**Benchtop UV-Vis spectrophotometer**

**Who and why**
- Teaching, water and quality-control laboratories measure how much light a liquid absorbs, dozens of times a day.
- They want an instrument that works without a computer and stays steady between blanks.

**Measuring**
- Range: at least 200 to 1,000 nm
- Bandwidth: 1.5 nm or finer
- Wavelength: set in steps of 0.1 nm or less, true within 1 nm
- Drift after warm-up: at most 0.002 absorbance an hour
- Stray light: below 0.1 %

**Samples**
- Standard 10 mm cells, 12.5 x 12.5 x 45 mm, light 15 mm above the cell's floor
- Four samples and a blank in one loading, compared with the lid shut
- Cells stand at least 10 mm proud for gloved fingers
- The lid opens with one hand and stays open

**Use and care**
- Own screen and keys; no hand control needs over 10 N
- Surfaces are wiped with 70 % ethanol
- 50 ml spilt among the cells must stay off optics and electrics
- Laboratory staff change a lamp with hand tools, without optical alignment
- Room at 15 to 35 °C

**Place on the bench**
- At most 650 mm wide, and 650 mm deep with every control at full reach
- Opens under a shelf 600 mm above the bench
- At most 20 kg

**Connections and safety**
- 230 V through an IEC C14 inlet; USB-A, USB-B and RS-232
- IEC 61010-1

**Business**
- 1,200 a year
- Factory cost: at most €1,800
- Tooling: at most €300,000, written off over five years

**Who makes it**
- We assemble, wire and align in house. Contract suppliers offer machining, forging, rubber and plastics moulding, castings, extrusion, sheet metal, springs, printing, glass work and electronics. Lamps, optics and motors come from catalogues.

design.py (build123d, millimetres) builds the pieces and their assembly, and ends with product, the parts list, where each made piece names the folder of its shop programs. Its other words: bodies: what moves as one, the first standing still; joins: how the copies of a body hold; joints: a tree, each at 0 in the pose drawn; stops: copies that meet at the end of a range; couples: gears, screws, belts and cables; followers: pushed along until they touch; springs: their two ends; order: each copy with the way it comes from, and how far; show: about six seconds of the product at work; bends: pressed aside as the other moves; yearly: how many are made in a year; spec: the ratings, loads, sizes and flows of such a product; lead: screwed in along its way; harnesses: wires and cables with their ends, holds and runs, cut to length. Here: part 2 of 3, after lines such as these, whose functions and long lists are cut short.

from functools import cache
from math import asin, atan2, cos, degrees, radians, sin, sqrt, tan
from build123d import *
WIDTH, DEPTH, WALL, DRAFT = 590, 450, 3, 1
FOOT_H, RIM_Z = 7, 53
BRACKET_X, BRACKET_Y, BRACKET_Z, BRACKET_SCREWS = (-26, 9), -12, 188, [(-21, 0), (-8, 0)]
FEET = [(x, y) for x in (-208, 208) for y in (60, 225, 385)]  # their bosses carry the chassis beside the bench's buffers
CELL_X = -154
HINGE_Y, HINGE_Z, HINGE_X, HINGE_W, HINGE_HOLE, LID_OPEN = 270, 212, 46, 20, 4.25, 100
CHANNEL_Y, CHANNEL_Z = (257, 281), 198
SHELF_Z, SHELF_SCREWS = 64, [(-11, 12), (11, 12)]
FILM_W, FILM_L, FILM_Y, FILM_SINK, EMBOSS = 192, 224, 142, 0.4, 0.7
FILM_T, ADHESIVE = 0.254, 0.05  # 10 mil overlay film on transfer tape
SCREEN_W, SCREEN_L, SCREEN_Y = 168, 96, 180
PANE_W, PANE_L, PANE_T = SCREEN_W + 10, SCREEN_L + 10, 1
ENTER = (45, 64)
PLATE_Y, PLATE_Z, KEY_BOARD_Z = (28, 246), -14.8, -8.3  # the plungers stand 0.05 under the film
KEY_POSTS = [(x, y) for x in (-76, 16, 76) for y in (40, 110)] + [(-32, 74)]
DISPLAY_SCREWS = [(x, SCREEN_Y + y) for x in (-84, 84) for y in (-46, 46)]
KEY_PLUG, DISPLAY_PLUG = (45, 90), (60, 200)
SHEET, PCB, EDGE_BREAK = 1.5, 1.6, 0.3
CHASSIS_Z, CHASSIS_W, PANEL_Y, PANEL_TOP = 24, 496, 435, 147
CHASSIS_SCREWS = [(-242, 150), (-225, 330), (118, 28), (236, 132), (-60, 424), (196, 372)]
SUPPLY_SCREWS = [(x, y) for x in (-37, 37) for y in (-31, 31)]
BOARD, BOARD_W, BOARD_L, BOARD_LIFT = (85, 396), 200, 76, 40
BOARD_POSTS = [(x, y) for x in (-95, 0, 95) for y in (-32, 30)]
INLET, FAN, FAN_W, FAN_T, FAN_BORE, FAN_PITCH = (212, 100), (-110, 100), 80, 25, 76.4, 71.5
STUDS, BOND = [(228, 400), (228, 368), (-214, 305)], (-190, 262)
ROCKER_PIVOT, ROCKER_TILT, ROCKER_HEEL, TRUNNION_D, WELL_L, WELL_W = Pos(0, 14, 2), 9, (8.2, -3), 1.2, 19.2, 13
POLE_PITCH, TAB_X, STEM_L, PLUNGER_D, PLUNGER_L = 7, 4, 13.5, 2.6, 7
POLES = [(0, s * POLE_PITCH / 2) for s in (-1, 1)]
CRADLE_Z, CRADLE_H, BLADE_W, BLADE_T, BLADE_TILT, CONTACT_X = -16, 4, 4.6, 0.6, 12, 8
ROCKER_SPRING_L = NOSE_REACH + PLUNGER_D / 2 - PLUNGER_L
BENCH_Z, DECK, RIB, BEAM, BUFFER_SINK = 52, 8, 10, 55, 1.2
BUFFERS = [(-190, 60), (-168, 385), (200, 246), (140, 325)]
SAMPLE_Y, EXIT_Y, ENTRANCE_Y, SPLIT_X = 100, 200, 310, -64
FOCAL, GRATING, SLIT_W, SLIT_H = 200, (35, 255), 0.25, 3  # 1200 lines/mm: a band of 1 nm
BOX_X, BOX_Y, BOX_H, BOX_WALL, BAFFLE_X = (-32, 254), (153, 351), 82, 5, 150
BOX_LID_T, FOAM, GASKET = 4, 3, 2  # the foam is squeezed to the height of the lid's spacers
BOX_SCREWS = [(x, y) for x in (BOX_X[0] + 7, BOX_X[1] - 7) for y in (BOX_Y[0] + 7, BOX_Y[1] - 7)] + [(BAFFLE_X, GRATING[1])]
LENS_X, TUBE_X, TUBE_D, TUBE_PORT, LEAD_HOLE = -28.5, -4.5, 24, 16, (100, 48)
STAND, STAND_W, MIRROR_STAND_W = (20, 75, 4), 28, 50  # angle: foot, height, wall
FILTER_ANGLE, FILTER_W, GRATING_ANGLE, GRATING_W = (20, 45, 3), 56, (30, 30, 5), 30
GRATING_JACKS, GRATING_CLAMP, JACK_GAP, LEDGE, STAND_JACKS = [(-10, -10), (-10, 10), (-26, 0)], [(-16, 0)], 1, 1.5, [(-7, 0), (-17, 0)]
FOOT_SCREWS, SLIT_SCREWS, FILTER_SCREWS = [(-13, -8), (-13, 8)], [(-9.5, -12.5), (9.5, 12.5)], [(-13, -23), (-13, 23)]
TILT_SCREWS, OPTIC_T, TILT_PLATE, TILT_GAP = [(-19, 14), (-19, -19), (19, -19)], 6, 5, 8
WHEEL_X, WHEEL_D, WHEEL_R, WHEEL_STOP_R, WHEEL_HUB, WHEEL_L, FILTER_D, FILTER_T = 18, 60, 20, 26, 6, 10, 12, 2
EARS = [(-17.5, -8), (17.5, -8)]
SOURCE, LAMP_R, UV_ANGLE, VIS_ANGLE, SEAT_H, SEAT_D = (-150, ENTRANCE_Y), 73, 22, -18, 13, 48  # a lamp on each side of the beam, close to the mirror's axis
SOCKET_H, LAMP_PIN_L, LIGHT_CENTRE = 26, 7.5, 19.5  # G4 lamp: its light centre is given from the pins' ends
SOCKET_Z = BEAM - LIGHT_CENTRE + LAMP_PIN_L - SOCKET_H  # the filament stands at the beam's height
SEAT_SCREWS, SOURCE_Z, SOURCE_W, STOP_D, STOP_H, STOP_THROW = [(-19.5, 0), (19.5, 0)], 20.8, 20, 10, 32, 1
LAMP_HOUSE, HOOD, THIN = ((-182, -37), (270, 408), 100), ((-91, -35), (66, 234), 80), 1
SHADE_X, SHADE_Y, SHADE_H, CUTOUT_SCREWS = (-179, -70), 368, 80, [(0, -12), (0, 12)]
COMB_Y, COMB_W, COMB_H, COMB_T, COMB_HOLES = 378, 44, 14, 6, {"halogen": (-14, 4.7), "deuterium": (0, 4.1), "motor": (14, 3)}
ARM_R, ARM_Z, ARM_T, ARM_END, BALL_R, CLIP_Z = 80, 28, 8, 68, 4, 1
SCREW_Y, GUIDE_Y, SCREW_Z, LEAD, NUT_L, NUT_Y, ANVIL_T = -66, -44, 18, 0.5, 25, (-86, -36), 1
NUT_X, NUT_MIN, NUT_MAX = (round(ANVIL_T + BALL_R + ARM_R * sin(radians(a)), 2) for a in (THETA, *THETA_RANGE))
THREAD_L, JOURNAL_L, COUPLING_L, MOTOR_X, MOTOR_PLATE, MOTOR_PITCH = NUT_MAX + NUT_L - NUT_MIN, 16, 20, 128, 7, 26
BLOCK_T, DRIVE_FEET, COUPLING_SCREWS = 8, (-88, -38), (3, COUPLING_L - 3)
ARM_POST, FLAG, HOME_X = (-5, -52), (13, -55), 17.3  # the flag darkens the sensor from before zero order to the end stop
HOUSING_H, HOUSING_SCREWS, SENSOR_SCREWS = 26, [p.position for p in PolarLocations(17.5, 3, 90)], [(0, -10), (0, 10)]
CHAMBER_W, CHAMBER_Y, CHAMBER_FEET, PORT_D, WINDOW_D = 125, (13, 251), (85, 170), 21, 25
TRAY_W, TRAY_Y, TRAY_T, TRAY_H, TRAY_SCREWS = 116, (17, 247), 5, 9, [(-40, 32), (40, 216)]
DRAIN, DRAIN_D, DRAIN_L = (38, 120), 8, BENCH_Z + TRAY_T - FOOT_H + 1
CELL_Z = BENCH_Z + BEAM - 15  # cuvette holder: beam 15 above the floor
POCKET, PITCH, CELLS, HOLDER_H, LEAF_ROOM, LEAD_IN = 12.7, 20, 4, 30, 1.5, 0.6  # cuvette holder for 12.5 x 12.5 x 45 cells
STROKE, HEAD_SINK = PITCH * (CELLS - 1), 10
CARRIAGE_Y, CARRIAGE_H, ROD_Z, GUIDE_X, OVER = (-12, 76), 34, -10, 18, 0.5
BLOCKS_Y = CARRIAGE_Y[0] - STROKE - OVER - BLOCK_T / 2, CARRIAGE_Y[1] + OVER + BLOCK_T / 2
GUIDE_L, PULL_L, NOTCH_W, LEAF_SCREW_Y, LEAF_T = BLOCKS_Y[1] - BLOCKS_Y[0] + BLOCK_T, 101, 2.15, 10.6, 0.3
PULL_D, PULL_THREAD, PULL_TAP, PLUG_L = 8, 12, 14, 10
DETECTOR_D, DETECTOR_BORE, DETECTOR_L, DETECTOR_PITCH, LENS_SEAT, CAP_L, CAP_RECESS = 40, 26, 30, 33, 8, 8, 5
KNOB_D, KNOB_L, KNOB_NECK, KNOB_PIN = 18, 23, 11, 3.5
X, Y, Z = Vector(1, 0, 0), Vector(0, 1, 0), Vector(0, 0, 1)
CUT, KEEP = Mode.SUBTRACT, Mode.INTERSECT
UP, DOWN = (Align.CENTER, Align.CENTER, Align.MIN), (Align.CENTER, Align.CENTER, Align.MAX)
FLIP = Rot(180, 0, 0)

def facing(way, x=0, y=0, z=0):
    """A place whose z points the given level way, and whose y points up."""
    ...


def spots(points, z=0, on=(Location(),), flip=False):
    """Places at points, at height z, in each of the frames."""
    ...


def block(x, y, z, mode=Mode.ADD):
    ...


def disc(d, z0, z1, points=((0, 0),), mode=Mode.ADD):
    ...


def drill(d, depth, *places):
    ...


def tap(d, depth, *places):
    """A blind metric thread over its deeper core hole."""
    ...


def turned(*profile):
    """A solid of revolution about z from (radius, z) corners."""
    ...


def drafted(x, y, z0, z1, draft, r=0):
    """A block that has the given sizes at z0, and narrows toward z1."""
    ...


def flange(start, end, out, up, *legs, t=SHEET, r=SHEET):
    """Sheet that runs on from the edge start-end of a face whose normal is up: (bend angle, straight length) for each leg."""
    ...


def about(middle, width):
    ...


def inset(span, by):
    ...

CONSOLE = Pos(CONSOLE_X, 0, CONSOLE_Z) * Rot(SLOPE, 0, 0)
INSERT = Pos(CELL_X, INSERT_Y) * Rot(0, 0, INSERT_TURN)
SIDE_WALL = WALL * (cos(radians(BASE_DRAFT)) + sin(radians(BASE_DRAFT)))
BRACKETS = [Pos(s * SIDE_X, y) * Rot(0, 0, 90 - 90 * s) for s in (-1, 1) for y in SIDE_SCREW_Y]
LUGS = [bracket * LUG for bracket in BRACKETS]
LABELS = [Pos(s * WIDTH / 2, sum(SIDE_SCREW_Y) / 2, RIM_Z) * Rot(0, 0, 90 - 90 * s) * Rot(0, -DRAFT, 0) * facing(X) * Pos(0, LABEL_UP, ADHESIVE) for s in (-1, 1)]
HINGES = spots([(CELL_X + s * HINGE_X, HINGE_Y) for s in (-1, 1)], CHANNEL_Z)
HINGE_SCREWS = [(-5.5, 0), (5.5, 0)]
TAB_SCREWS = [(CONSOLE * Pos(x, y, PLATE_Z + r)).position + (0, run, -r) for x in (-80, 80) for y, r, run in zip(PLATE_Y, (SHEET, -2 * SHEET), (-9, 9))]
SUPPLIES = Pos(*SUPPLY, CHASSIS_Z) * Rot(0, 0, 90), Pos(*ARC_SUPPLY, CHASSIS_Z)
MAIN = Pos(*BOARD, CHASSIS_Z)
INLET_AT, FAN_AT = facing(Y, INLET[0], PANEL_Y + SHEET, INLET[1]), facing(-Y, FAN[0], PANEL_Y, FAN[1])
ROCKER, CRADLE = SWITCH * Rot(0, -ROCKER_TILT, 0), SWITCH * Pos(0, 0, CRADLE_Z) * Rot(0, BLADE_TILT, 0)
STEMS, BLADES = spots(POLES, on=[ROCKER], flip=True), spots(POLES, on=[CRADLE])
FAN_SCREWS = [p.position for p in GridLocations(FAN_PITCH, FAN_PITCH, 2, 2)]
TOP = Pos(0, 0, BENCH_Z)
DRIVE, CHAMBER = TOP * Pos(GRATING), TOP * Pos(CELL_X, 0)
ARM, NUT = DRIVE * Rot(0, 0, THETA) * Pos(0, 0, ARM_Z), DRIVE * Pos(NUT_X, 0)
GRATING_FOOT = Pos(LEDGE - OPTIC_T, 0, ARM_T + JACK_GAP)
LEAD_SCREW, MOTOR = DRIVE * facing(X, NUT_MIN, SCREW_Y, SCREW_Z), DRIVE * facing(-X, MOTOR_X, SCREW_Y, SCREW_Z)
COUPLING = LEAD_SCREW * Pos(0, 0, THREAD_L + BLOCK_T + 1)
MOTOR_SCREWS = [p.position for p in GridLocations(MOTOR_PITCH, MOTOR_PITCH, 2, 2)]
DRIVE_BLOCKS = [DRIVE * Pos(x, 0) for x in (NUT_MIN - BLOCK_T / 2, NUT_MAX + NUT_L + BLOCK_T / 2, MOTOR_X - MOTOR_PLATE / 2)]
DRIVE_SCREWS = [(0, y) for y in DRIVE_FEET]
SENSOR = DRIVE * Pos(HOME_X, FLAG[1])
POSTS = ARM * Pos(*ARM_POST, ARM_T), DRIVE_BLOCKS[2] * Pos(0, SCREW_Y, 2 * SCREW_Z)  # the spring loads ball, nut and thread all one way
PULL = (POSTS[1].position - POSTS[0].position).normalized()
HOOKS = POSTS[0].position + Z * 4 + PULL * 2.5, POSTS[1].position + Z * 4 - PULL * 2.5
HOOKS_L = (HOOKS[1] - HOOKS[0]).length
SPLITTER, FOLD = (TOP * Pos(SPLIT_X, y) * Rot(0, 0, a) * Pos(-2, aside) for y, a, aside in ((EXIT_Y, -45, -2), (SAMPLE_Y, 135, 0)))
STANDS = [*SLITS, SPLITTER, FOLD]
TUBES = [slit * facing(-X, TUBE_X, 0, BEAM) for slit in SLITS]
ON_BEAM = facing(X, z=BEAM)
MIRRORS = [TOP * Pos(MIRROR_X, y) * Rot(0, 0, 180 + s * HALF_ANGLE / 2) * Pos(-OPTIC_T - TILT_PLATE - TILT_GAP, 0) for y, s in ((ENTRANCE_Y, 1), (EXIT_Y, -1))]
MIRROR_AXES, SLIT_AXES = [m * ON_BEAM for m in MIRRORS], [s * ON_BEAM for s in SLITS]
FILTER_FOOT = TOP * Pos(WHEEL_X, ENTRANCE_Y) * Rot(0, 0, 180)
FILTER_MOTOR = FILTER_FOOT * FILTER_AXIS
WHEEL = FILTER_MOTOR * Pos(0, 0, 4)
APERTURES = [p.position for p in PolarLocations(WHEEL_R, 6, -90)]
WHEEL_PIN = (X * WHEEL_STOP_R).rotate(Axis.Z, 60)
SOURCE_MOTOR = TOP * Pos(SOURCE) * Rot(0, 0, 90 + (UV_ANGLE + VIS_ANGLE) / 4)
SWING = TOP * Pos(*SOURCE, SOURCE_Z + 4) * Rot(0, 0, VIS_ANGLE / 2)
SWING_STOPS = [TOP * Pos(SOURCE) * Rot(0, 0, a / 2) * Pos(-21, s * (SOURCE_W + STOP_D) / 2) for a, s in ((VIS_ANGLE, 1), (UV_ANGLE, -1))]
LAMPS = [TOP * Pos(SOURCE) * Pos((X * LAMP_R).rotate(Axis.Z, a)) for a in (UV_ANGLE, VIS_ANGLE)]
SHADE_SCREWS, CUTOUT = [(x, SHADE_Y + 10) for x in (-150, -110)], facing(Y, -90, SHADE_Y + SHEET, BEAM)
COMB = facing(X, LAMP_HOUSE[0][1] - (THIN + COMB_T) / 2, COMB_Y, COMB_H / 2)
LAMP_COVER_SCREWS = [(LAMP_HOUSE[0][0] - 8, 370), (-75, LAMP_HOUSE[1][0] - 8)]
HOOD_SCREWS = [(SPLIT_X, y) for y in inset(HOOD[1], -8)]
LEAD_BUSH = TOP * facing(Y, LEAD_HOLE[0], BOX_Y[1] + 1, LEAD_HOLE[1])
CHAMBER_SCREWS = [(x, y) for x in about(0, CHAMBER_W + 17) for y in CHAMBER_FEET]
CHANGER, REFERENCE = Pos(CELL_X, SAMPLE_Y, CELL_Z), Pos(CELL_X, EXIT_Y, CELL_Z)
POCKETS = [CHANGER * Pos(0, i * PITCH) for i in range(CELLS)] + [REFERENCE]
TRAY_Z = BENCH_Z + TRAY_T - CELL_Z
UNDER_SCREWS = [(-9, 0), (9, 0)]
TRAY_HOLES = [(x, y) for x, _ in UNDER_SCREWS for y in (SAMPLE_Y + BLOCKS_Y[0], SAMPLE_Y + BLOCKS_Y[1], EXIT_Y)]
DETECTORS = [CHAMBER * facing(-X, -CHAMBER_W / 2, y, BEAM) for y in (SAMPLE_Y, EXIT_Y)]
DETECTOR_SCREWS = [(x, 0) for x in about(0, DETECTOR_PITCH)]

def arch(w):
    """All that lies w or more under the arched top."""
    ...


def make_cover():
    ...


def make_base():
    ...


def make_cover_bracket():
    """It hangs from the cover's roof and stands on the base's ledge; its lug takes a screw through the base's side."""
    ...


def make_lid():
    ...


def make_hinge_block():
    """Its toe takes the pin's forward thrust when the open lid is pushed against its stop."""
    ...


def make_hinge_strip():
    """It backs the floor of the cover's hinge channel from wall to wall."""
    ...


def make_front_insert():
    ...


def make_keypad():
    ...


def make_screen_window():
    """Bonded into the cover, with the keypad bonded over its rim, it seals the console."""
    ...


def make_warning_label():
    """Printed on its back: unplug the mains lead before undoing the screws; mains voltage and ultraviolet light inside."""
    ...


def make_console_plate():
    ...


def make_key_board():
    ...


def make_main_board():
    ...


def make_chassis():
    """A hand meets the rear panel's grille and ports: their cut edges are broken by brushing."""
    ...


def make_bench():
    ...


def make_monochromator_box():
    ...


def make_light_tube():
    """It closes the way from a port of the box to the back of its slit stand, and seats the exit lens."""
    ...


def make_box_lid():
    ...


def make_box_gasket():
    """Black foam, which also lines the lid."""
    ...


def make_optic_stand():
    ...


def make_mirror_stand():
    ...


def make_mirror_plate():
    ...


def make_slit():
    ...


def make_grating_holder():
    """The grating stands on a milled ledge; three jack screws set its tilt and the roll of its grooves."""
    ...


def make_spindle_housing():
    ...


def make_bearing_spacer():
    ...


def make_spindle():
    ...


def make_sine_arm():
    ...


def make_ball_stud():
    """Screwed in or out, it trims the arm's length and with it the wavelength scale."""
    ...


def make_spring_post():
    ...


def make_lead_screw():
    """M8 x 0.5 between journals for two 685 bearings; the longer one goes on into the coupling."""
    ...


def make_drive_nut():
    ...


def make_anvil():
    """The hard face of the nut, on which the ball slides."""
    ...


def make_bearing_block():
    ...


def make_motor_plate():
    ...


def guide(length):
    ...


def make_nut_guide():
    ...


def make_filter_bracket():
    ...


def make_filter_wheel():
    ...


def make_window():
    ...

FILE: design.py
def make_source_holder():
    top = BEAM - SOURCE_Z + 8
    with BuildPart() as holder:
        with BuildSketch(Plane.XZ) as side:
            Polygon((-24, 0), (7, 0), (7, 7), (-OPTIC_T, 7), (-OPTIC_T, top), (-OPTIC_T - 5, top), (-OPTIC_T - 5, 7), (-24, 7), align=None)
            fillet(side.vertices().group_by(Axis.Y)[1].sort_by(Axis.X)[1:3], 6.5)
        extrude(amount=SOURCE_W / 2, both=True)
        disc(5, 0, 9, mode=CUT)
        drill(3, 7, facing(X, 7, 0, 3))
    return holder.part


def make_swing_stop():
    """The motor drives the mirror's holder against it; turned about its screw, it aims that lamp at the slit."""
    with BuildPart() as stop:
        disc(STOP_D, 0, STOP_H)
        disc(3.2, 0, STOP_H, [(-STOP_THROW, 0)], CUT)
    return stop.part


def hood(x, y, high, *walls):
    """A folded cover. A wall is its side, then the lengths of its foot and of the foot's upturned lip, if it has them."""
    sides = [wall[0] for wall in walls]
    x0, x1, y0, y1 = (v + s * 2 * THIN * (way in sides) for v, s, way in zip((*x, *y), (1, -1, 1, -1), (-X, X, -Y, Y)))
    edges = [((x0, y0), (x0, y1)), ((x1, y0), (x1, y1)), ((x0, y0), (x1, y0)), ((x0, y1), (x1, y1))]
    with BuildPart() as part:
        block((x0, x1), (y0, y1), (high - THIN, high))
        for way, *foot in walls:
            a, b = edges[[-X, X, -Y, Y].index(way)]
            legs = (90, high - (4 if foot else 2) * THIN), *[(-90, length) for length in foot]
            add(flange((*a, high - THIN), (*b, high - THIN), way, -Z, *legs, t=THIN, r=THIN))
    return part.part


def make_lamp_cover():
    """Air enters low behind a lip that stops the light, passes motor and lamps, and leaves straight into the fan."""
    x, y, high = LAMP_HOUSE
    with BuildPart() as cover:
        add(hood(*LAMP_HOUSE, (-X, 20, 16), (X,), (-Y, 12), (Y,)))
        for side, end in zip(inset(x, THIN / 2), inset(y, THIN / 2)):  # closed corners
            block(about(side, THIN), y, (2 * THIN, high - 2 * THIN))
            block(inset(x, THIN + 0.2), about(end, THIN), (2 * THIN, high - 2 * THIN))
        disc(3.4, 0, THIN, LAMP_COVER_SCREWS, CUT)
        drill(14, THIN, facing(X, x[1], ENTRANCE_Y, BEAM))
        drill(FAN_BORE, THIN, facing(Y, FAN[0], y[1], FAN[1] - BENCH_Z))
        block(about(x[1], 4), about(COMB_Y, COMB_W + 1), (0, COMB_H), CUT)
        with BuildSketch(Plane(facing(-X, x[0], 326, 15))):
            RectangleRounded(76, 16, 4)
        extrude(amount=-THIN, mode=CUT)
    return cover.part


def make_lamp_shade():
    """It keeps the lamps from shining through the fan, and carries their thermal cut-out."""
    with BuildPart() as shade:
        block(SHADE_X, (SHADE_Y, SHADE_Y + SHEET), (2 * SHEET, SHADE_H))
        add(flange(*[(x, SHADE_Y + SHEET, 2 * SHEET) for x in SHADE_X], -Z, Y, (90, 13)))
        drill(3.4, SHEET, *spots(SHADE_SCREWS, SHEET), *spots(CUTOUT_SCREWS, on=[CUTOUT]))
    return shade.part


def make_lead_comb():
    """It fills the lamp cover's notch and grips the leads, which are pressed in through its slits."""
    with BuildPart() as comb:
        with BuildSketch():
            Rectangle(COMB_W, COMB_H)
            for x, d in COMB_HOLES.values():
                with Locations((x, 0)):
                    Circle(d / 2, mode=CUT)
                    Rectangle(1, COMB_H, align=(Align.CENTER, Align.MIN), mode=CUT)
        extrude(amount=COMB_T)
    return comb.part


def make_splitter_hood():
    with BuildPart() as cover:
        add(hood(*HOOD, (X,), (-Y, 12), (Y, 12)))
        disc(3.4, 0, THIN, HOOD_SCREWS, CUT)
        drill(14, THIN, facing(X, HOOD[0][1], EXIT_Y, BEAM))
    return cover.part


# ---------------------------------------------------------------- sample chamber

def chamber_half(side):
    """A side wall with its outward foot, one end wall, and a lap that closes the corner at the other end."""
    x, inward = side * (CHAMBER_W / 2 - SHEET), X * -side
    end, lap = (CHAMBER_Y[0] + 2 * SHEET, CHAMBER_Y[1] - 3 * SHEET - 0.2) if side > 0 else (CHAMBER_Y[1] - 2 * SHEET, CHAMBER_Y[0] + 3 * SHEET + 0.2)
    with BuildPart() as part:
        block((x, x + side * SHEET), (end, lap), (0, 200))
        add(CHAMBER.inverse() * arch(WALL + 1.2), mode=KEEP)
        for y, out, length in ((end, Y * -side, CHAMBER_W - 2 * SHEET), (lap, Y * side, 6.5)):
            top = max(v.Z for v in part.vertices() if abs(v.Y - y) < 0.01) - 1
            add(flange((x, y, 0), (x, y, top), out, inward, (90, length)))
        y0, y1 = inset(CHAMBER_FEET, -12)
        block(about(x, 4), (y0 - SHEET, y1 + SHEET), (0, 2 * SHEET + 1), CUT)
        block((x, x + side * SHEET), (y0, y1), (2 * SHEET, 5))
        add(flange(*[(x + side * SHEET, y, 2 * SHEET) for y in (y0, y1)], -Z, -inward, (90, 12)))
        disc(3.4, 0, SHEET, CHAMBER_SCREWS, CUT)
        drill(PORT_D, SHEET, *[facing(inward, x, y, BEAM) for y in (SAMPLE_Y, EXIT_Y)])
    return part.part


def make_chamber_right():
    with BuildPart() as wall:
        add(chamber_half(1))
        drill(PULL_D + 1.5, SHEET, facing(-Y, 0, CHAMBER_Y[0], CELL_Z + ROD_Z - BENCH_Z))
    return wall.part


def make_chamber_left():
    with BuildPart() as wall:
        add(chamber_half(-1))
        drill(3.4, SHEET, *spots(DETECTOR_SCREWS, on=[CHAMBER.inverse() * d for d in DETECTORS]))
    return wall.part


def make_spill_tray():
    with BuildPart() as tray:
        block(about(0, TRAY_W), TRAY_Y, (0, TRAY_H))
        fillet(tray.edges().filter_by(Axis.Z), 4)
        with BuildSketch(Plane((0, sum(TRAY_Y) / 2, TRAY_T))):
            RectangleRounded(TRAY_W - 4, TRAY_Y[1] - TRAY_Y[0] - 4, 9)
        extrude(amount=TRAY_H, mode=CUT)
        disc(DRAIN_D + 0.1, 0, TRAY_T, [DRAIN], CUT)
        with Locations(spots(TRAY_HOLES, flip=True) + spots(TRAY_SCREWS, TRAY_T)):
            add(turned((0, 0), (3.36, 0), (1.7, -1.66), (1.7, -TRAY_T), (0, -TRAY_T)), mode=CUT)  # for ISO 10642 M3
    return tray.part


def make_tray_strip():
    """Glued to the tray's rim and the chamber's walls, it leads splashes into the tray."""
    side, (front, back) = CHAMBER_W / 2 - SHEET, inset(CHAMBER_Y, SHEET)
    with BuildPart() as strip:
        block((-side, side), (front, back), (0, 2))
        for x, y, s in ((-side, front, 1), (side, back, -1)):  # room for the laps of the walls
            block((x, x + s * (SHEET + 6.5)), (y, y + s * (SHEET + 0.2)), (0, 2), CUT)
        fillet([e for e in strip.edges().filter_by(Axis.Z) if abs((e @ 0).X) > side - 0.1], SHEET)
        with BuildSketch(Plane((0, sum(TRAY_Y) / 2, 0))):
            RectangleRounded(TRAY_W - 4, TRAY_Y[1] - TRAY_Y[0] - 4, 9)
        extrude(amount=2, mode=CUT)
    return strip.part


def make_drain_tube():
    """It leads spills from the tray past bench and chassis, and out under the base."""
    return ring(DRAIN_D - 2, DRAIN_D, DRAIN_L)


def make_end_block():
    with BuildPart() as part:
        block((-26, 26), about(0, BLOCK_T), (TRAY_Z, ROD_Z + 8))
        drill(6, BLOCK_T, *[facing(Y, x, BLOCK_T / 2, ROD_Z) for x in (-GUIDE_X, GUIDE_X)])
        drill(PULL_D + 0.5, BLOCK_T, facing(Y, 0, BLOCK_T / 2, ROD_Z))
        disc(3, ROD_Z, ROD_Z + 8, [(-GUIDE_X, 0), (GUIDE_X, 0)], CUT)
        tap(3, 8.5, *spots(UNDER_SCREWS, TRAY_Z, flip=True))
    return part.part


def make_guide_rod():
    return guide(GUIDE_L)


def make_detent_rod():
    with BuildPart() as rod:
        add(guide(GUIDE_L))
        for i in range(CELLS):
            add(Pos(0, 0, BLOCK_T / 2 - BLOCKS_Y[0] - i * PITCH - NOTCH_W / 2) * ring(4.6, 7, NOTCH_W), mode=CUT)
    return rod.part


def holder_screws(cells):
    return [(-11, PITCH / 2), (11, (cells - 0.5) * PITCH)]


def make_carriage():
    with BuildPart() as carriage:
        block((-25, 25), CARRIAGE_Y, (-CARRIAGE_H, 0))
        block((-25, 25), inset(CARRIAGE_Y, 27), (-CARRIAGE_H, -6), CUT)
        drill(6.1, CARRIAGE_Y[1] - CARRIAGE_Y[0], *[facing(-Y, x, CARRIAGE_Y[0], ROD_Z) for x in (-GUIDE_X, GUIDE_X)])
        tap(6, PULL_TAP, facing(-Y, 0, CARRIAGE_Y[0], ROD_Z))
        tap(3, 11.5, *spots(holder_screws(CELLS)))
        for d, depth in ((4.2, CARRIAGE_H + ROD_Z), (5, PLUG_L + 2)):  # detent: ball, spring and M5 plug
            drill(d, depth, Pos(GUIDE_X, 0, -CARRIAGE_H) * FLIP)
    return carriage.part


def pocket_outline():
    half, room = POCKET / 2, POCKET / 2 + LEAF_ROOM
    return [(-half, -half), (half, -half), (half, half), (3.5, half), (3.5, room), (-3.5, room), (-3.5, half), (-half, half)]


def holder(cells):
    centres = [(0, i * PITCH) for i in range(cells)]
    with BuildPart() as part:
        block((-15, 15), (-9, cells * PITCH - 5.5), (0, HOLDER_H))
        fillet(part.edges().filter_by(Axis.Z), 2)
        with BuildSketch(), Locations(centres):
            Polygon(*pocket_outline(), align=None)
        extrude(amount=HOLDER_H, mode=CUT)
        for _, y in centres:
            add(drafted(about(0, POCKET), about(y, POCKET), HOLDER_H - LEAD_IN, HOLDER_H, -45), mode=CUT)
            drill(10, 30, facing(X, 15, y, BENCH_Z + BEAM - CELL_Z))
            tap(2, 5, Pos(0, y + LEAF_SCREW_Y, HOLDER_H))
        disc(3.4, 0, HOLDER_H, holder_screws(cells), CUT)
        drill(6, HEAD_SINK, *spots(holder_screws(cells), HOLDER_H))
    return part.part


def make_cell_holder():
    return holder(CELLS)


def make_reference_holder():
    return holder(1)


def make_pedestal():
    with BuildPart() as part:
        block((-15, 15), (-9, PITCH - 5.5), (TRAY_Z, 0))
        fillet(part.edges().filter_by(Axis.Z), 2)
        tap(3, 11.5, *spots(holder_screws(1)))
        tap(3, 8.5, *spots(UNDER_SCREWS, TRAY_Z, flip=True))
    return part.part


def make_leaf_spring():
    """Its knee stands 0.5 into the cuvette's room, and presses it against the front wall."""
    root = POCKET / 2 + LEAF_ROOM
    with BuildPart() as leaf:
        block((-3, 3), (root, root + 5.1), (0, LEAF_T))
        add(flange((-3, root, 0), (3, root, 0), -Y, -Z, (86, 10), (25, 3), t=LEAF_T, r=4 * LEAF_T))
        disc(2.2, 0, LEAF_T, [(0, LEAF_SCREW_Y)], CUT)
    return leaf.part


def make_pull_rod():
    end = PULL_L + PULL_THREAD
    with BuildPart() as rod:  # M6 into the carriage, and a spigot on which the knob is pinned
        add(turned((0, -PULL_THREAD), (2.3, -PULL_THREAD), (3, 0.7 - PULL_THREAD), (3, -2), (2.35, -2), (2.35, 0), (PULL_D / 2, 0),
                   (PULL_D / 2, PULL_L), (2.47, PULL_L), (2.47, end - 0.5), (2, end), (0, end)))
        drill(2, 6, facing(Y, 0, 3, PULL_L + KNOB_PIN))
    return rod.part


def make_knob():
    with BuildPart() as knob:
        disc(KNOB_NECK, 0, KNOB_L / 2)
        with Locations((0, 0, KNOB_L - KNOB_D / 2)):
            Sphere(KNOB_D / 2)
        fillet(knob.edges().filter_by(GeomType.CIRCLE).filter_by(Plane.XY).sort_by(Axis.Z)[1], 2)
        drill(5, PULL_TAP, FLIP)
        drill(2, KNOB_D, facing(Y, 0, KNOB_D / 2, KNOB_PIN))
    return knob.part


def make_detector_housing():
    r, bore = DETECTOR_D / 2, DETECTOR_BORE / 2
    with BuildPart() as housing:  # lens seat in front, room for the amplifier at the rear
        add(turned((10.05, 0), (r, 0), (r, DETECTOR_L), (bore, DETECTOR_L), (bore, DETECTOR_L - 9), (9, DETECTOR_L - 9), (9, LENS_SEAT), (10.05, LENS_SEAT)))
        tap(3, 8, *spots(DETECTOR_SCREWS, flip=True), *spots(DETECTOR_SCREWS, DETECTOR_L))
    return housing.part


def make_detector_cap():
    """Bare metal on the board's ground pads: with the housing it makes a light-tight, grounded can."""
    with BuildPart() as cap:
        disc(DETECTOR_D, 0, CAP_L)
        disc(DETECTOR_BORE, 0, CAP_RECESS, mode=CUT)
        disc(3.4, 0, CAP_L, DETECTOR_SCREWS, CUT)
    return cap.part


# ---------------------------------------------------------------- bought parts

def ring(bore, d, length):
    return turned((bore / 2, 0), (d / 2, 0), (d / 2, length), (bore / 2, length))


@cache
def screw(name):
    standard, size = name.split()
    d, length = map(float, size.lstrip("M").split("x"))
    tip = [(0, -length), (0.1 * d, -length), (d / 2, 0.8 * d - length)] if standard == "TAPPING" else [(0, -length), (0.38 * d, -length), (d / 2, 0.12 * d - length)]
    r, high = {2: (2, 1.6), 3: (2.8, 2.4), 3.5: (3.3, 2.9), 4: (4, 3.1), 4.2: (4, 3.5), 5: (4.75, 3.7), 5.5: (5.2, 4.5), 6: (6, 4.6)}[d]
    heads = {"ISO4026": [(d / 2, 0), (0, 0)], "ISO10642": [(d / 2, -0.62 * d), (1.12 * d, 0), (0, 0)],
             "ISO4762": [(d / 2, 0), (0.75 * d + 0.5, 0), (0.75 * d + 0.5, d), (0, d)],
             "ISO7380": [(d / 2, 0), (0.95 * d, 0), (0.87 * d, 0.22 * d), (0.38 * d, 0.55 * d), (0, 0.55 * d)]}
    return turned(*tip, *heads.get(standard, [(d / 2, 0), (r, 0), (r, 0.45 * high), (0.6 * r, high), (0, high)]))


def hexagon(d, length, stud=0):
    """A nut, or with a stud a standoff."""
    with BuildPart() as part:
        with BuildSketch():
            RegularPolygon(0.75 * d + 0.5, 6, major_radius=False)
        extrude(amount=length)
        drill(d, stud or length, Pos(0, 0, length))
        if stud:
            disc(d, -stud, 0)
    return part.part


def make_lock_nut():
    with BuildPart() as nut:
        add(hexagon(4, 3.2))
        add(turned((2, 3.2), (3.3, 3.2), (3.3, 4.5), (2.8, 5), (2, 5)))
    return nut.part


def make_clinch_nut():
    return turned((2, -0.9), (2.7, -0.9), (2.7, 0), (3.95, 0), (3.95, 2), (2, 2))


def make_coupling():
    with BuildPart() as coupling:
        add(ring(5, 16, COUPLING_L))
        disc(6, 6, COUPLING_L - 6, mode=CUT)
        drill(3, 8, *[facing(Y, 0, 8, z) for z in COUPLING_SCREWS])
    return coupling.part


def make_cutout():
    with BuildPart() as cutout:
        with BuildSketch():
            SlotOverall(32, 8, rotation=90)
        extrude(amount=0.7)
        add(turned((0, 0), (8.5, 0), (8.5, 2), (7.5, 2), (7.5, 11), (0, 11)))
        with GridLocations(12, 0, 2, 1):
            Box(0.8, 6.3, 20, align=UP)
        disc(3.4, 0, 1, CUTOUT_SCREWS, CUT)
    return cutout.part


def optic(d, thick, radius):
    """A round with one spherical face: convex for a positive radius, concave for a negative one."""
    with BuildPart() as part:
        with BuildSketch(Plane.XZ):
            with BuildLine():
                edge = (d / 2, thick - radius * (1 - sqrt(1 - (d / 2 / radius) ** 2)))
                Polyline((0, thick), (0, 0), (d / 2, 0), edge)
                TangentArc((0, thick), edge, tangent=(1, 0))
            make_face()
        revolve(axis=Axis.Z)
    return part.part


def make_grating():
    return Box(GRATING_W, GRATING_W, OPTIC_T, align=UP)


def make_filter():
    return ring(0, FILTER_D, FILTER_T)


def make_e_clip():
    with BuildPart() as clip:
        add(ring(6, 12, 0.7))
        block((0, 7), (-2.6, 2.6), (0, 1), CUT)
    return clip.part


def make_cuvette():
    with BuildPart() as cell:
        Box(12.5, 12.5, 45, align=UP)
        block((-5, 5), (-5, 5), (1.25, 45), CUT)
    return cell.part


def make_foot():
    return turned((2.15, 0), (10, 0), (8.5, -FOOT_H), (4.5, -FOOT_H), (4.5, -2.8), (2.15, -2.8))


def make_lead_bush():
    return turned((2.75, -9), (4.8, -9), (5.7, -7.2), (5.1, -7.2), (5.1, 0), (7, 0), (7, 2), (2.75, 2))


def make_buffer_plate():
    return turned((3, 0), (9.7, 0), (9.7, 2), (4.7, 2), (4.7, 7), (0, 7), (0, 6), (3, 6))


def make_buffer():
    return turned((4.7, 2), (10, 2), (10, 18), (4.7, 18), (4.7, 13), (0, 13), (0, 7), (4.7, 7))


def make_stepper():
    with BuildPart() as motor:
        Box(35, 35, 34, align=DOWN)
        chamfer(motor.edges().filter_by(Axis.Z), 4)
        disc(22, 0, 2)
        disc(5.1, -6, 2, mode=CUT)
        drill(3, 4, *spots(MOTOR_SCREWS))
    return motor.part


def make_stepper_shaft():
    with BuildPart() as shaft:
        disc(5, -5.8, 22)
        block((-3, 3), (2, 3), (7, 22), CUT)
    return shaft.part


def make_geared_stepper():
    with BuildPart() as motor:
        disc(28, -19, 0, [(0, -8)])
        with BuildSketch(Plane((0, -8, 0))):
            SlotOverall(42, 7)
        extrude(amount=-0.8)
        block((-7.3, 7.3), (-25, -8), (-18, -1.5))
        disc(9, 0, 1.5)
        disc(5.1, -6, 1.5, mode=CUT)
        drill(4.2, 1, *spots(EARS))
    return motor.part


def make_geared_shaft():
    with BuildPart() as shaft:
        disc(5, -5.5, 10)
        for s in (-1, 1):
            block((-3, 3), (1.5 * s, 3 * s), (4, 10), CUT)
    return shaft.part


def make_home_sensor():
    with BuildPart() as sensor:
        block((-3.2, 3.2), (-13, 13), (0, 2.5))
        block((-3.2, 3.2), (-6.7, 6.7), (0, 10))
        block((-4, 4), (-2.5, 2.5), (2.5, 10), CUT)
        disc(3.2, 0, 2.5, SENSOR_SCREWS, CUT)
    return sensor.part


def make_deuterium_flange():
    with BuildPart() as base:
        disc(SEAT_D, 0, 4)
        disc(31, 4, 16)
        disc(3.2, 0, 4, SEAT_SCREWS, CUT)
    return base.part


def bulb(d, length):
    with BuildPart() as glass:
        disc(d, 0, length)
        fillet(glass.edges().sort_by(Axis.Z)[-1], 0.4 * d)
    return glass.part


def make_halogen_lamp():
    with BuildPart() as lamp:  # G4 pins
        add(bulb(9, 26))
        disc(0.7, -LAMP_PIN_L, 0, [(0, -2), (0, 2)])
    return lamp.part


def make_lamp_socket():
    with BuildPart() as socket:
        with BuildSketch():
            SlotOverall(SEAT_D, 17)
        extrude(amount=4)
        disc(17, 0, SOCKET_H)
        disc(3.2, 0, 4, SEAT_SCREWS, CUT)
        disc(0.7, SOCKET_H - 8, SOCKET_H, [(0, -2), (0, 2)], CUT)
    return socket.part


def make_display():
    with BuildPart() as display:
        block((-90, 90), about(SCREEN_Y, 106), (PLATE_Z, -WALL - 0.6))
        block(about(0, SCREEN_W + 1), about(SCREEN_Y, SCREEN_L + 1), (PLATE_Z, -FILM_SINK - PANE_T - 0.6))
        block(about(DISPLAY_PLUG[0], 12.4), about(DISPLAY_PLUG[1], 5.8), (PLATE_Z - 7, PLATE_Z))
        drill(3, 6, *spots(DISPLAY_SCREWS, PLATE_Z, flip=True))
    return display.part


def make_key_switch():
    with BuildPart() as body:
        Box(6, 6, 3.5, align=UP)
        disc(3.6, 2, 3.5, mode=CUT)
    return body.part


TERMINALS = [(41, -33.25 + 9.5 * k) for k in range(5)]  # L, N, earth, minus, plus


def make_supply():
    with BuildPart() as supply:
        block((-49.5, 32.5), (-41, 41), (0, 30))
        block((-49.5, 49.5), (-41, 41), (0, 3.5))
        block((32.5, 47.5), (-38.75, 10.25), (0, 25))
        for x, y in TERMINALS:
            block((32.5, 47.5), about(y, 8), (17, 25), CUT)
        with Locations((-8.5, 0, 30)), GridLocations(8, 8, 8, 8):
            Cylinder(2.5, 2, mode=CUT)
        disc(3, 0, 3, SUPPLY_SCREWS, CUT)
    return supply.part


def make_arc_supply():
    with BuildPart() as supply:
        Box(120, 76, 40, align=UP)
        for x in (-45, 0, 40):
            block(about(x, 14), (38, 42), (8, 18))
        disc(3, 0, 3, SUPPLY_SCREWS, CUT)
    return supply.part


def switch_well():
    """The room for the switch: the rocker's heels stop on its floor, and each pole has a chamber below."""
    floor, drop = CRADLE_Z - CRADLE_H, CONTACT_X * tan(radians(BLADE_TILT))
    with BuildPart() as well:
        block(about(0, WELL_L), about(0, WELL_W), (Vector(ROCKER_HEEL).rotate(Axis.Z, -ROCKER_TILT).Y, 1))
        Cylinder(TRUNNION_D / 2 + 0.05, WELL_W + 3, rotation=(90, 0, 0))
        for _, y in POLES:
            block(about(0, WELL_L), about(y, BLADE_W + 0.4), (floor, 0))
            for side in about(y, BLADE_W):  # ears that keep the blade on its cradle
                block(about(0, 0.8), about(side, 1), (floor, CRADLE_Z + 1.2), CUT)
        with BuildSketch(Plane.XZ):  # knife-edge cradle
            Polygon((-1, floor), (1, floor), (0, CRADLE_Z), align=None)
        extrude(amount=POLE_PITCH, both=True, mode=CUT)
        for s in (-1, 1):  # fixed contact, and the open blade's rest
            block((s * (CONTACT_X - 0.8), s * CONTACT_X), about(0, 2 * POLE_PITCH), (floor, CRADLE_Z - drop), CUT)
    return well.part


def make_inlet():
    pins = [(-7, -15.5), (7, -15.5), (0, -11.5)]
    with BuildPart() as inlet:
        block(about(0, 31), about(0, 51.5), (0, 3))
        block(about(0, 27.1), about(0, 47.1), (-24, 0))
        fillet(inlet.edges().filter_by(Axis.Z), 2)
        with BuildSketch(Plane((0, -13.5, 3))):
            Polygon((-12.3, -8.3), (12.3, -8.3), (12.3, 3.3), (7.3, 8.3), (-7.3, 8.3), (-12.3, 3.3), align=None)
        extrude(amount=-16.5, mode=CUT)
        with Locations(spots(pins, -14)):
            Box(2, 4, 15.5, align=UP)
        with Locations(spots(pins + [ROCKER_PIVOT.position + (x, y) for x in (-TAB_X, TAB_X) for _, y in POLES], -24)):
            Box(0.8, 4.8, 8, align=DOWN)
        add(ROCKER_PIVOT * switch_well(), mode=CUT)
        block((-12, 12), (-3.7, 4.3), (3, 3.5))  # fuse drawer
        with BuildSketch(Plane.XZ):
            Polygon((-14.5, -1.6), (-13.25, -8.5), (13.25, -8.5), (14.5, -1.6), align=None)
        extrude(amount=4, both=True)
    return inlet.part


def make_rocker():
    x, z = ROCKER_HEEL
    with BuildPart() as rocker:
        with BuildSketch(Plane.XZ):
            Polygon((-8.8, 3.2), (-x, z), (x, z), (8.8, 3.2), (0, 1.8), align=None)
        extrude(amount=6.3, both=True)
        Cylinder(TRUNNION_D / 2, WELL_W + 2.6, rotation=(90, 0, 0))
        disc(PLUNGER_D + 1.8, -STEM_L, z, POLES)
        disc(PLUNGER_D + 0.1, -STEM_L, 0, POLES, CUT)
    return rocker.part


def make_rocker_plunger():
    with BuildPart() as plunger:
        disc(PLUNGER_D, 0, PLUNGER_L - PLUNGER_D / 2)
        with Locations((0, 0, PLUNGER_L - PLUNGER_D / 2)):
            Sphere(PLUNGER_D / 2)
    return plunger.part


def make_contact_blade():
    with BuildPart() as blade:
        Box(2 * CONTACT_X + 2, BLADE_W, BLADE_T, align=UP)
        with GridLocations(0, BLADE_W, 1, 2):  # notches for the cradle's ears
            Box(1.2, 1.4, BLADE_T, align=UP, mode=CUT)
    return blade.part


def make_fan():
    with BuildPart() as frame:
        with BuildSketch(Plane.XY, Plane.XY.offset(FAN_T - 4)):
            RectangleRounded(FAN_W, FAN_W, 4)
        extrude(amount=4)
        disc(FAN_W - 0.4, 0, FAN_T)
        disc(FAN_BORE, 0, FAN_T, mode=CUT)
        disc(35, 0, 3)
        with PolarLocations(28, 4, 45):
            Box(22, 4, 3, align=UP)
        disc(4.3, 0, FAN_T, FAN_SCREWS, CUT)
    return frame.part


def make_fan_rotor():
    with BuildPart() as rotor:
        disc(35, 3.5, FAN_T - 1)
        with Locations((0, 0, 14)), PolarLocations(26, 7):
            Box(21, 20, 1, rotation=(50, 0, 0))
    return rotor.part


# Screws: standard and places
SCREWS = {
    "Foot screw": ("TAPPING 4.2x13", spots(FEET, FOOT_H - 2.8, flip=True)),
    "Cover screw": ("ISO7045 M4x8", spots([(0, 0)], SIDE_WALL, LUGS)),
    "Roof screw": ("TAPPING 3.5x9.5", spots(BRACKET_SCREWS, BRACKET_Z - SHEET, BRACKETS, True)),
    "Chassis screw": ("TAPPING 3.5x9.5", spots(CHASSIS_SCREWS, CHASSIS_Z)),
    "Insert screw": ("TAPPING 3.5x9.5", spots(SHELF_SCREWS, SHELF_Z + 2.52, [INSERT])),
    "Console screw": ("TAPPING 3.5x9.5", [Pos(p - Z * SHEET) * FLIP for p in TAB_SCREWS]),
    "Hinge screw": ("ISO7045 M3x12", spots(HINGE_SCREWS, -WALL - SHEET, HINGES, True)),
    "Display screw": ("ISO7045 M3x6", spots(DISPLAY_SCREWS, PLATE_Z - SHEET, [CONSOLE], True)),
    "Key board screw": ("ISO7045 M3x6", spots(KEY_POSTS, KEY_BOARD_Z + PCB, [CONSOLE])),
    "Main board screw": ("ISO7045 M3x6", spots(BOARD_POSTS, BOARD_LIFT + PCB, [MAIN])),
    "Supply screw": ("ISO7045 M3x4", spots(SUPPLY_SCREWS, -SHEET, SUPPLIES, True)),
    "Fan screw": ("TAPPING 5.5x9.5", spots(FAN_SCREWS, -SHEET, [FAN_AT], True)),
    "Buffer screw": ("ISO7045 M6x6", spots(BUFFERS, CHASSIS_Z - SHEET, flip=True)),
    "Bench screw": ("ISO10642 M6x12", spots(BUFFERS, BENCH_Z - BUFFER_SINK)),
    "Stand screw": ("ISO4762 M3x10", spots(FOOT_SCREWS, STAND[2], STANDS + MIRRORS)),
    "Slit screw": ("ISO7045 M3x4", spots(SLIT_SCREWS, LEAF_T, SLIT_AXES)),
    "Tilt screw": ("ISO7380 M3x16", spots(TILT_SCREWS, -STAND[2], MIRROR_AXES, True)),
    "Housing screw": ("ISO4762 M3x10", spots(HOUSING_SCREWS, 4, [DRIVE])),
    "Grating screw": ("ISO4762 M3x12", spots(GRATING_CLAMP, GRATING_ANGLE[2], [ARM * GRATING_FOOT])),
    "Grating jack screw": ("ISO4026 M3x6", spots(GRATING_JACKS, 6 - JACK_GAP, [ARM * GRATING_FOOT])),
    "Stand jack screw": ("ISO4026 M3x5", spots(STAND_JACKS, 5, [SPLITTER, FOLD])),
    "Drive screw": ("ISO4762 M3x16", spots(DRIVE_SCREWS, -DECK, DRIVE_BLOCKS, True)),
    "Motor screw": ("ISO4762 M3x10", spots(MOTOR_SCREWS, MOTOR_PLATE, [MOTOR])),
    "Sensor screw": ("ISO7045 M3x8", spots(SENSOR_SCREWS, 2.5, [SENSOR])),
    "Bracket screw": ("ISO4762 M3x10", spots(FILTER_SCREWS, FILTER_ANGLE[2], [FILTER_FOOT])),
    "Filter motor screw": ("ISO7045 M3x5", spots(EARS, -1.3, [FILTER_MOTOR], True)),
    "Source motor screw": ("ISO7045 M3x6", spots(EARS, SOURCE_Z + 0.5, [SOURCE_MOTOR])),
    "Lamp screw": ("ISO4762 M3x25", spots(SEAT_SCREWS, SEAT_H + 4, LAMPS[:1])),
    "Socket screw": ("ISO4762 M3x30", spots(SEAT_SCREWS, SOCKET_Z + 4, LAMPS[1:])),
    "Stop screw": ("ISO4762 M3x40", spots([(0, 0)], STOP_H, SWING_STOPS)),
    "Shade screw": ("ISO7045 M3x8", spots(SHADE_SCREWS, BENCH_Z + SHEET)),

    "Cut-out screw": ("ISO7045 M3x6", spots(CUTOUT_SCREWS, 0.7, [TOP * CUTOUT])),
    "Hood screw": ("ISO7045 M3x8", spots(LAMP_COVER_SCREWS + HOOD_SCREWS, BENCH_Z + THIN)),
    "Bond screw": ("ISO7045 M3x8", spots([BOND], BENCH_Z + 0.8)),
    "Box screw": ("ISO4762 M4x16", spots(BOX_SCREWS, BENCH_Z - DECK, flip=True)),
    "Box lid screw": ("ISO7045 M3x12", spots(BOX_SCREWS, BENCH_Z + BOX_H + GASKET + BOX_LID_T)),
    "Chamber screw": ("ISO7045 M3x8", spots(CHAMBER_SCREWS, SHEET, [CHAMBER])),
    "Tray screw": ("ISO10642 M3x12", spots(TRAY_SCREWS, TRAY_T, [CHAMBER])),
    "Block screw": ("ISO10642 M3x12", spots(TRAY_HOLES, 0, [CHAMBER], True)),
    "Holder screw": ("ISO7045 M3x30", spots(holder_screws(CELLS), HOLDER_H - HEAD_SINK, [CHANGER]) + spots(holder_screws(1), HOLDER_H - HEAD_SINK, [REFERENCE])),
    "Leaf screw": ("ISO7045 M2x4", spots([(0, LEAF_SCREW_Y)], HOLDER_H + LEAF_T, POCKETS)),
    "Detector screw": ("ISO7045 M3x8", spots(DETECTOR_SCREWS, -SHEET, DETECTORS, True)),
    "Detector board screw": ("ISO7045 M3x16", spots(DETECTOR_SCREWS, DETECTOR_L + PCB + CAP_L, DETECTORS)),
    "Rod set screw": ("ISO4026 M3x5", spots([(x, y) for x in (-GUIDE_X, GUIDE_X) for y in BLOCKS_Y], ROD_Z + 7.99, [CHANGER])),
    "Guide set screw": ("ISO4026 M3x5", spots([(0, GUIDE_Y)], SCREW_Z + 7.99, DRIVE_BLOCKS[:2])),
    "Arm set screw": ("ISO4026 M3x5", [ARM * facing(X, 8.5, 0, ARM_T / 2)]),
    "Coupling set screw": ("ISO4026 M3x5", [COUPLING * facing(Y, 0, 5 + r, z) for r, z in zip((2.49, 2), COUPLING_SCREWS)]),
    "Wheel set screw": ("ISO4026 M3x5", [WHEEL * facing(Y, 0, 6.5, WHEEL_HUB / 2)]),
    "Source set screw": ("ISO4026 M3x5", [SWING * facing(X, 6.5, 0, 3)]),
    "Detent plug": ("ISO4026 M5x10", [CHANGER * Pos(GUIDE_X, 0, -CARRIAGE_H) * FLIP]),
}


def screws(name):
    standard, places = SCREWS[name]
    return places * screw(standard)


if __name__ == "__main__":
    SPINDLE_BEARINGS = [DRIVE * Pos(0, 0, z) for z in (2, HOUSING_H - 5)]
    SCREW_BEARINGS = [LEAD_SCREW * Pos(0, 0, z) for z in (-BLOCK_T, THREAD_L)]
    FILTER_SEATS = spots(APERTURES[1:], WHEEL_L - FILTER_T, [WHEEL])
    GEARED = FILTER_MOTOR, SOURCE_MOTOR * Pos(0, 0, SOURCE_Z)
    assembly = Compound(children=[
        Location() * make_base(),  # Base-1
        Location() * make_cover(),  # Cover-1
        Location() * make_lid(),  # Lid-1
        *HINGES * make_hinge_block(),  # Hinge block
        *[facing(X * -s, CELL_X + s * (HINGE_X + 15), HINGE_Y, HINGE_Z) for s in (-1, 1)] * ring(0, 4, 30),  # Hinge pin
        Pos(0, 0, CHANNEL_Z - WALL - SHEET) * make_hinge_strip(),  # Hinge strip-1
        *BRACKETS * make_cover_bracket(),  # Cover bracket
        *spots([(0, 0)], -SHEET, LUGS, True) * make_clinch_nut(),  # Cover nut
        INSERT * make_front_insert(),  # Front insert-1
        *spots(FEET, FOOT_H) * make_foot(),  # Foot
        CONSOLE * Pos(0, 0, ADHESIVE - FILM_SINK) * make_keypad(),  # Keypad-1
        CONSOLE * Pos(0, SCREEN_Y, -FILM_SINK - PANE_T) * make_screen_window(),  # Screen window-1
        *LABELS * make_warning_label(),  # Warning label
        CONSOLE * make_display(),  # Display-1
        CONSOLE * Pos(0, 0, PLATE_Z) * make_console_plate(),  # Console plate-1
        *spots(KEY_POSTS, PLATE_Z - SHEET, [CONSOLE]) * ring(3, 4.2, 8),  # Key standoff
        CONSOLE * Pos(0, 0, KEY_BOARD_Z) * make_key_board(),  # Key board-1
        CONSOLE * Pos(*ENTER, KEY_BOARD_Z + PCB) * make_key_switch(),  # Enter switch-1
        CONSOLE * Pos(*ENTER, KEY_BOARD_Z + PCB + 2.25) * ring(0, 3.5, 4.75),  # Enter button-1
        Location() * make_chassis(),  # Chassis-1
        *spots(STUDS, CHASSIS_Z - SHEET) * ring(0, 4, 12),  # Earth stud
        *spots(STUDS, CHASSIS_Z + 0.8) * make_lock_nut(),  # Earth nut
        INLET_AT * make_inlet(),  # Mains inlet-1
        ROCKER * make_rocker(),  # Mains rocker-1
        *STEMS * ring(1.8, 2.4, ROCKER_SPRING_L),  # Rocker spring
        *spots([(0, 0)], ROCKER_SPRING_L, STEMS) * make_rocker_plunger(),  # Rocker plunger
        *BLADES * make_contact_blade(),  # Contact blade
        FAN_AT * make_fan(),  # Fan-1
        FAN_AT * make_fan_rotor(),  # Fan rotor-1
        SUPPLIES[0] * make_supply(),  # Power supply-1
        SUPPLIES[1] * make_arc_supply(),  # Deuterium supply-1
        *spots(BOARD_POSTS, on=[MAIN]) * hexagon(3, BOARD_LIFT, 6),  # Board standoff
        *spots(BOARD_POSTS, -SHEET, [MAIN], True) * hexagon(3, 2.4),  # Standoff nut
        MAIN * Pos(0, 0, BOARD_LIFT) * make_main_board(),  # Main board-1
        *spots(BUFFERS, CHASSIS_Z) * make_buffer(),  # Buffer
        *(spots(BUFFERS, CHASSIS_Z) + spots(BUFFERS, BENCH_Z - DECK, flip=True)) * make_buffer_plate(),  # Buffer plate
        TOP * make_bench(),  # Bench-1
        TOP * make_monochromator_box(),  # Monochromator box-1
        *TUBES * make_light_tube(),  # Light tube
        LEAD_BUSH * make_lead_bush(),  # Lead bush-1
        TOP * Pos(0, 0, BOX_H + GASKET - FOAM) * make_box_gasket(),  # Box gasket-1
        *spots(BOX_SCREWS, BOX_H, [TOP]) * ring(3.2, 6, GASKET),  # Lid spacer
        TOP * Pos(0, 0, BOX_H + GASKET) * make_box_lid(),  # Box lid-1
        *STANDS * make_optic_stand(),  # Optic stand
        *SLIT_AXES * make_slit(),  # Slit
        SPLITTER * ON_BEAM * ring(0, 25, 2),  # Beam splitter-1
        FOLD * ON_BEAM * ring(0, 25, 2),  # Folding mirror-1
        TOP * facing(-X, LENS_X, EXIT_Y, BEAM) * optic(12, 3, 18.3),  # Exit lens-1
        TOP * make_splitter_hood(),  # Splitter hood-1
        *MIRRORS * make_mirror_stand(),  # Mirror stand
        *spots(TILT_SCREWS, on=MIRROR_AXES) * ring(3.6, 5, TILT_GAP),  # Tilt spring
        *spots([(0, 0)], TILT_GAP, MIRROR_AXES) * make_mirror_plate(),  # Mirror plate
        *spots([(0, 0)], TILT_GAP + TILT_PLATE, MIRROR_AXES) * optic(32, OPTIC_T, -2 * FOCAL),  # Concave mirror
        DRIVE * make_spindle_housing(),  # Spindle housing-1
        *SPINDLE_BEARINGS * ring(11, 16, 5),  # Spindle bearing outer
        *SPINDLE_BEARINGS * ring(8, 10.6, 5),  # Spindle bearing inner
        DRIVE * Pos(0, 0, 7) * make_bearing_spacer(),  # Bearing spacer-1
        ARM * Pos(0, 0, -ARM_Z) * make_spindle(),  # Spindle-1
        ARM * Pos(0, 0, CLIP_Z + 0.03 - ARM_Z) * make_e_clip(),  # Spindle clip-1
        ARM * make_sine_arm(),  # Sine arm-1
        ARM * facing(Y, 0, -ARM_R, ARM_T / 2) * make_ball_stud(),  # Ball stud-1
        ARM * facing(-Y, 0, -ARM_END, ARM_T / 2) * Rot(0, 0, 30) * hexagon(3, 2.4),  # Stud lock nut-1
        ARM * GRATING_FOOT * make_grating_holder(),  # Grating holder-1
        ARM * facing(X, -OPTIC_T, 0, BEAM - ARM_Z) * make_grating(),  # Grating-1
        *POSTS * make_spring_post(),  # Spring post
        facing(PULL, *HOOKS[0]) * ring(4.6, 6, HOOKS_L),  # Arm spring-1
        NUT * make_drive_nut(),  # Drive nut-1
        NUT * facing(X, -ANVIL_T) * make_anvil(),  # Anvil-1
        NUT * Pos(*FLAG, 4) * ring(0, 3, 14),  # Home flag-1
        SENSOR * make_home_sensor(),  # Home sensor-1
        LEAD_SCREW * make_lead_screw(),  # Lead screw-1
        *SCREW_BEARINGS * ring(7.3, 11, 5),  # Screw bearing outer
        *SCREW_BEARINGS * ring(5, 6.9, 5),  # Screw bearing inner
        COUPLING * make_coupling(),  # Coupling-1
        DRIVE * facing(X, NUT_MIN - BLOCK_T, GUIDE_Y, SCREW_Z) * make_nut_guide(),  # Nut guide-1
        *DRIVE_BLOCKS[:2] * make_bearing_block(),  # Bearing block
        DRIVE_BLOCKS[2] * make_motor_plate(),  # Motor plate-1
        MOTOR * make_stepper(),  # Wavelength motor-1
        MOTOR * make_stepper_shaft(),  # Wavelength motor shaft-1
        FILTER_FOOT * make_filter_bracket(),  # Filter bracket-1
        *GEARED * make_geared_stepper(),  # Geared stepper
        *[FILTER_MOTOR, SWING * Pos(0, 0, -4) * Rot(0, 0, 90)] * make_geared_shaft(),  # Geared stepper shaft
        *(spots(EARS, -1.3, GEARED[:1]) + spots(EARS, 0, GEARED[1:])) * ring(3.2, 7, 0.5),  # Ear washer
        WHEEL * make_filter_wheel(),  # Filter wheel-1
        FILTER_SEATS[0] * make_filter(),  # UV filter-1
        FILTER_SEATS[1] * make_filter(),  # Blue filter-1
        FILTER_SEATS[2] * make_filter(),  # Yellow filter-1
        FILTER_SEATS[3] * make_filter(),  # Orange filter-1
        FILTER_SEATS[4] * make_filter(),  # Red filter-1
        *[WHEEL * Pos(WHEEL_PIN + Z * 2), FILTER_MOTOR * Pos(0, -WHEEL_STOP_R, 0.5)] * ring(0, 3, 8),  # Wheel stop
        *spots(EARS, on=[SOURCE_MOTOR]) * hexagon(3, 20, 6),  # Motor standoff
        GEARED[1] * ring(9, 14, 5),  # Drag washer-1
        SWING * make_source_holder(),  # Source holder-1
        SWING * facing(X, -OPTIC_T, 0, BEAM - SOURCE_Z - 4) * optic(25, OPTIC_T, -100),  # Source mirror-1
        *spots([(STOP_THROW, 0)], on=SWING_STOPS) * make_swing_stop(),  # Swing stop
        *spots(SEAT_SCREWS, on=LAMPS[:1]) * ring(3.2, 8, SEAT_H),  # Lamp spacer
        LAMPS[0] * Pos(0, 0, SEAT_H) * make_deuterium_flange(),  # Deuterium lamp flange-1
        LAMPS[0] * Pos(0, 0, SEAT_H + 16) * bulb(30, 56),  # Deuterium lamp-1
        *spots(SEAT_SCREWS, on=LAMPS[1:]) * ring(3.2, 8, SOCKET_Z),  # Socket spacer
        LAMPS[1] * Pos(0, 0, SOCKET_Z) * make_lamp_socket(),  # Lamp socket-1
        LAMPS[1] * Pos(0, 0, SOCKET_Z + SOCKET_H) * make_halogen_lamp(),  # Halogen lamp-1
        TOP * make_lamp_shade(),  # Lamp shade-1
        TOP * CUTOUT * make_cutout(),  # Thermal cut-out-1
        *spots(CUTOUT_SCREWS, -SHEET, [TOP * CUTOUT], True) * hexagon(3, 2.4),  # Cut-out nut
        TOP * COMB * make_lead_comb(),  # Lead comb-1
        TOP * make_lamp_cover(),  # Lamp cover-1
        CHAMBER * make_chamber_left(),  # Chamber left-1
        CHAMBER * make_chamber_right(),  # Chamber right-1
        *spots([(0, 0)], -SHEET, DETECTORS, True) * make_window(),  # Window
        *[CHAMBER * facing(X, CHAMBER_W / 2, y, BEAM) for y in (SAMPLE_Y, EXIT_Y)] * optic(WINDOW_D, 4.7, 27.5),  # Relay lens
        CHAMBER * make_spill_tray(),  # Spill tray-1
        CHAMBER * Pos(0, 0, TRAY_H) * make_tray_strip(),  # Tray strip-1
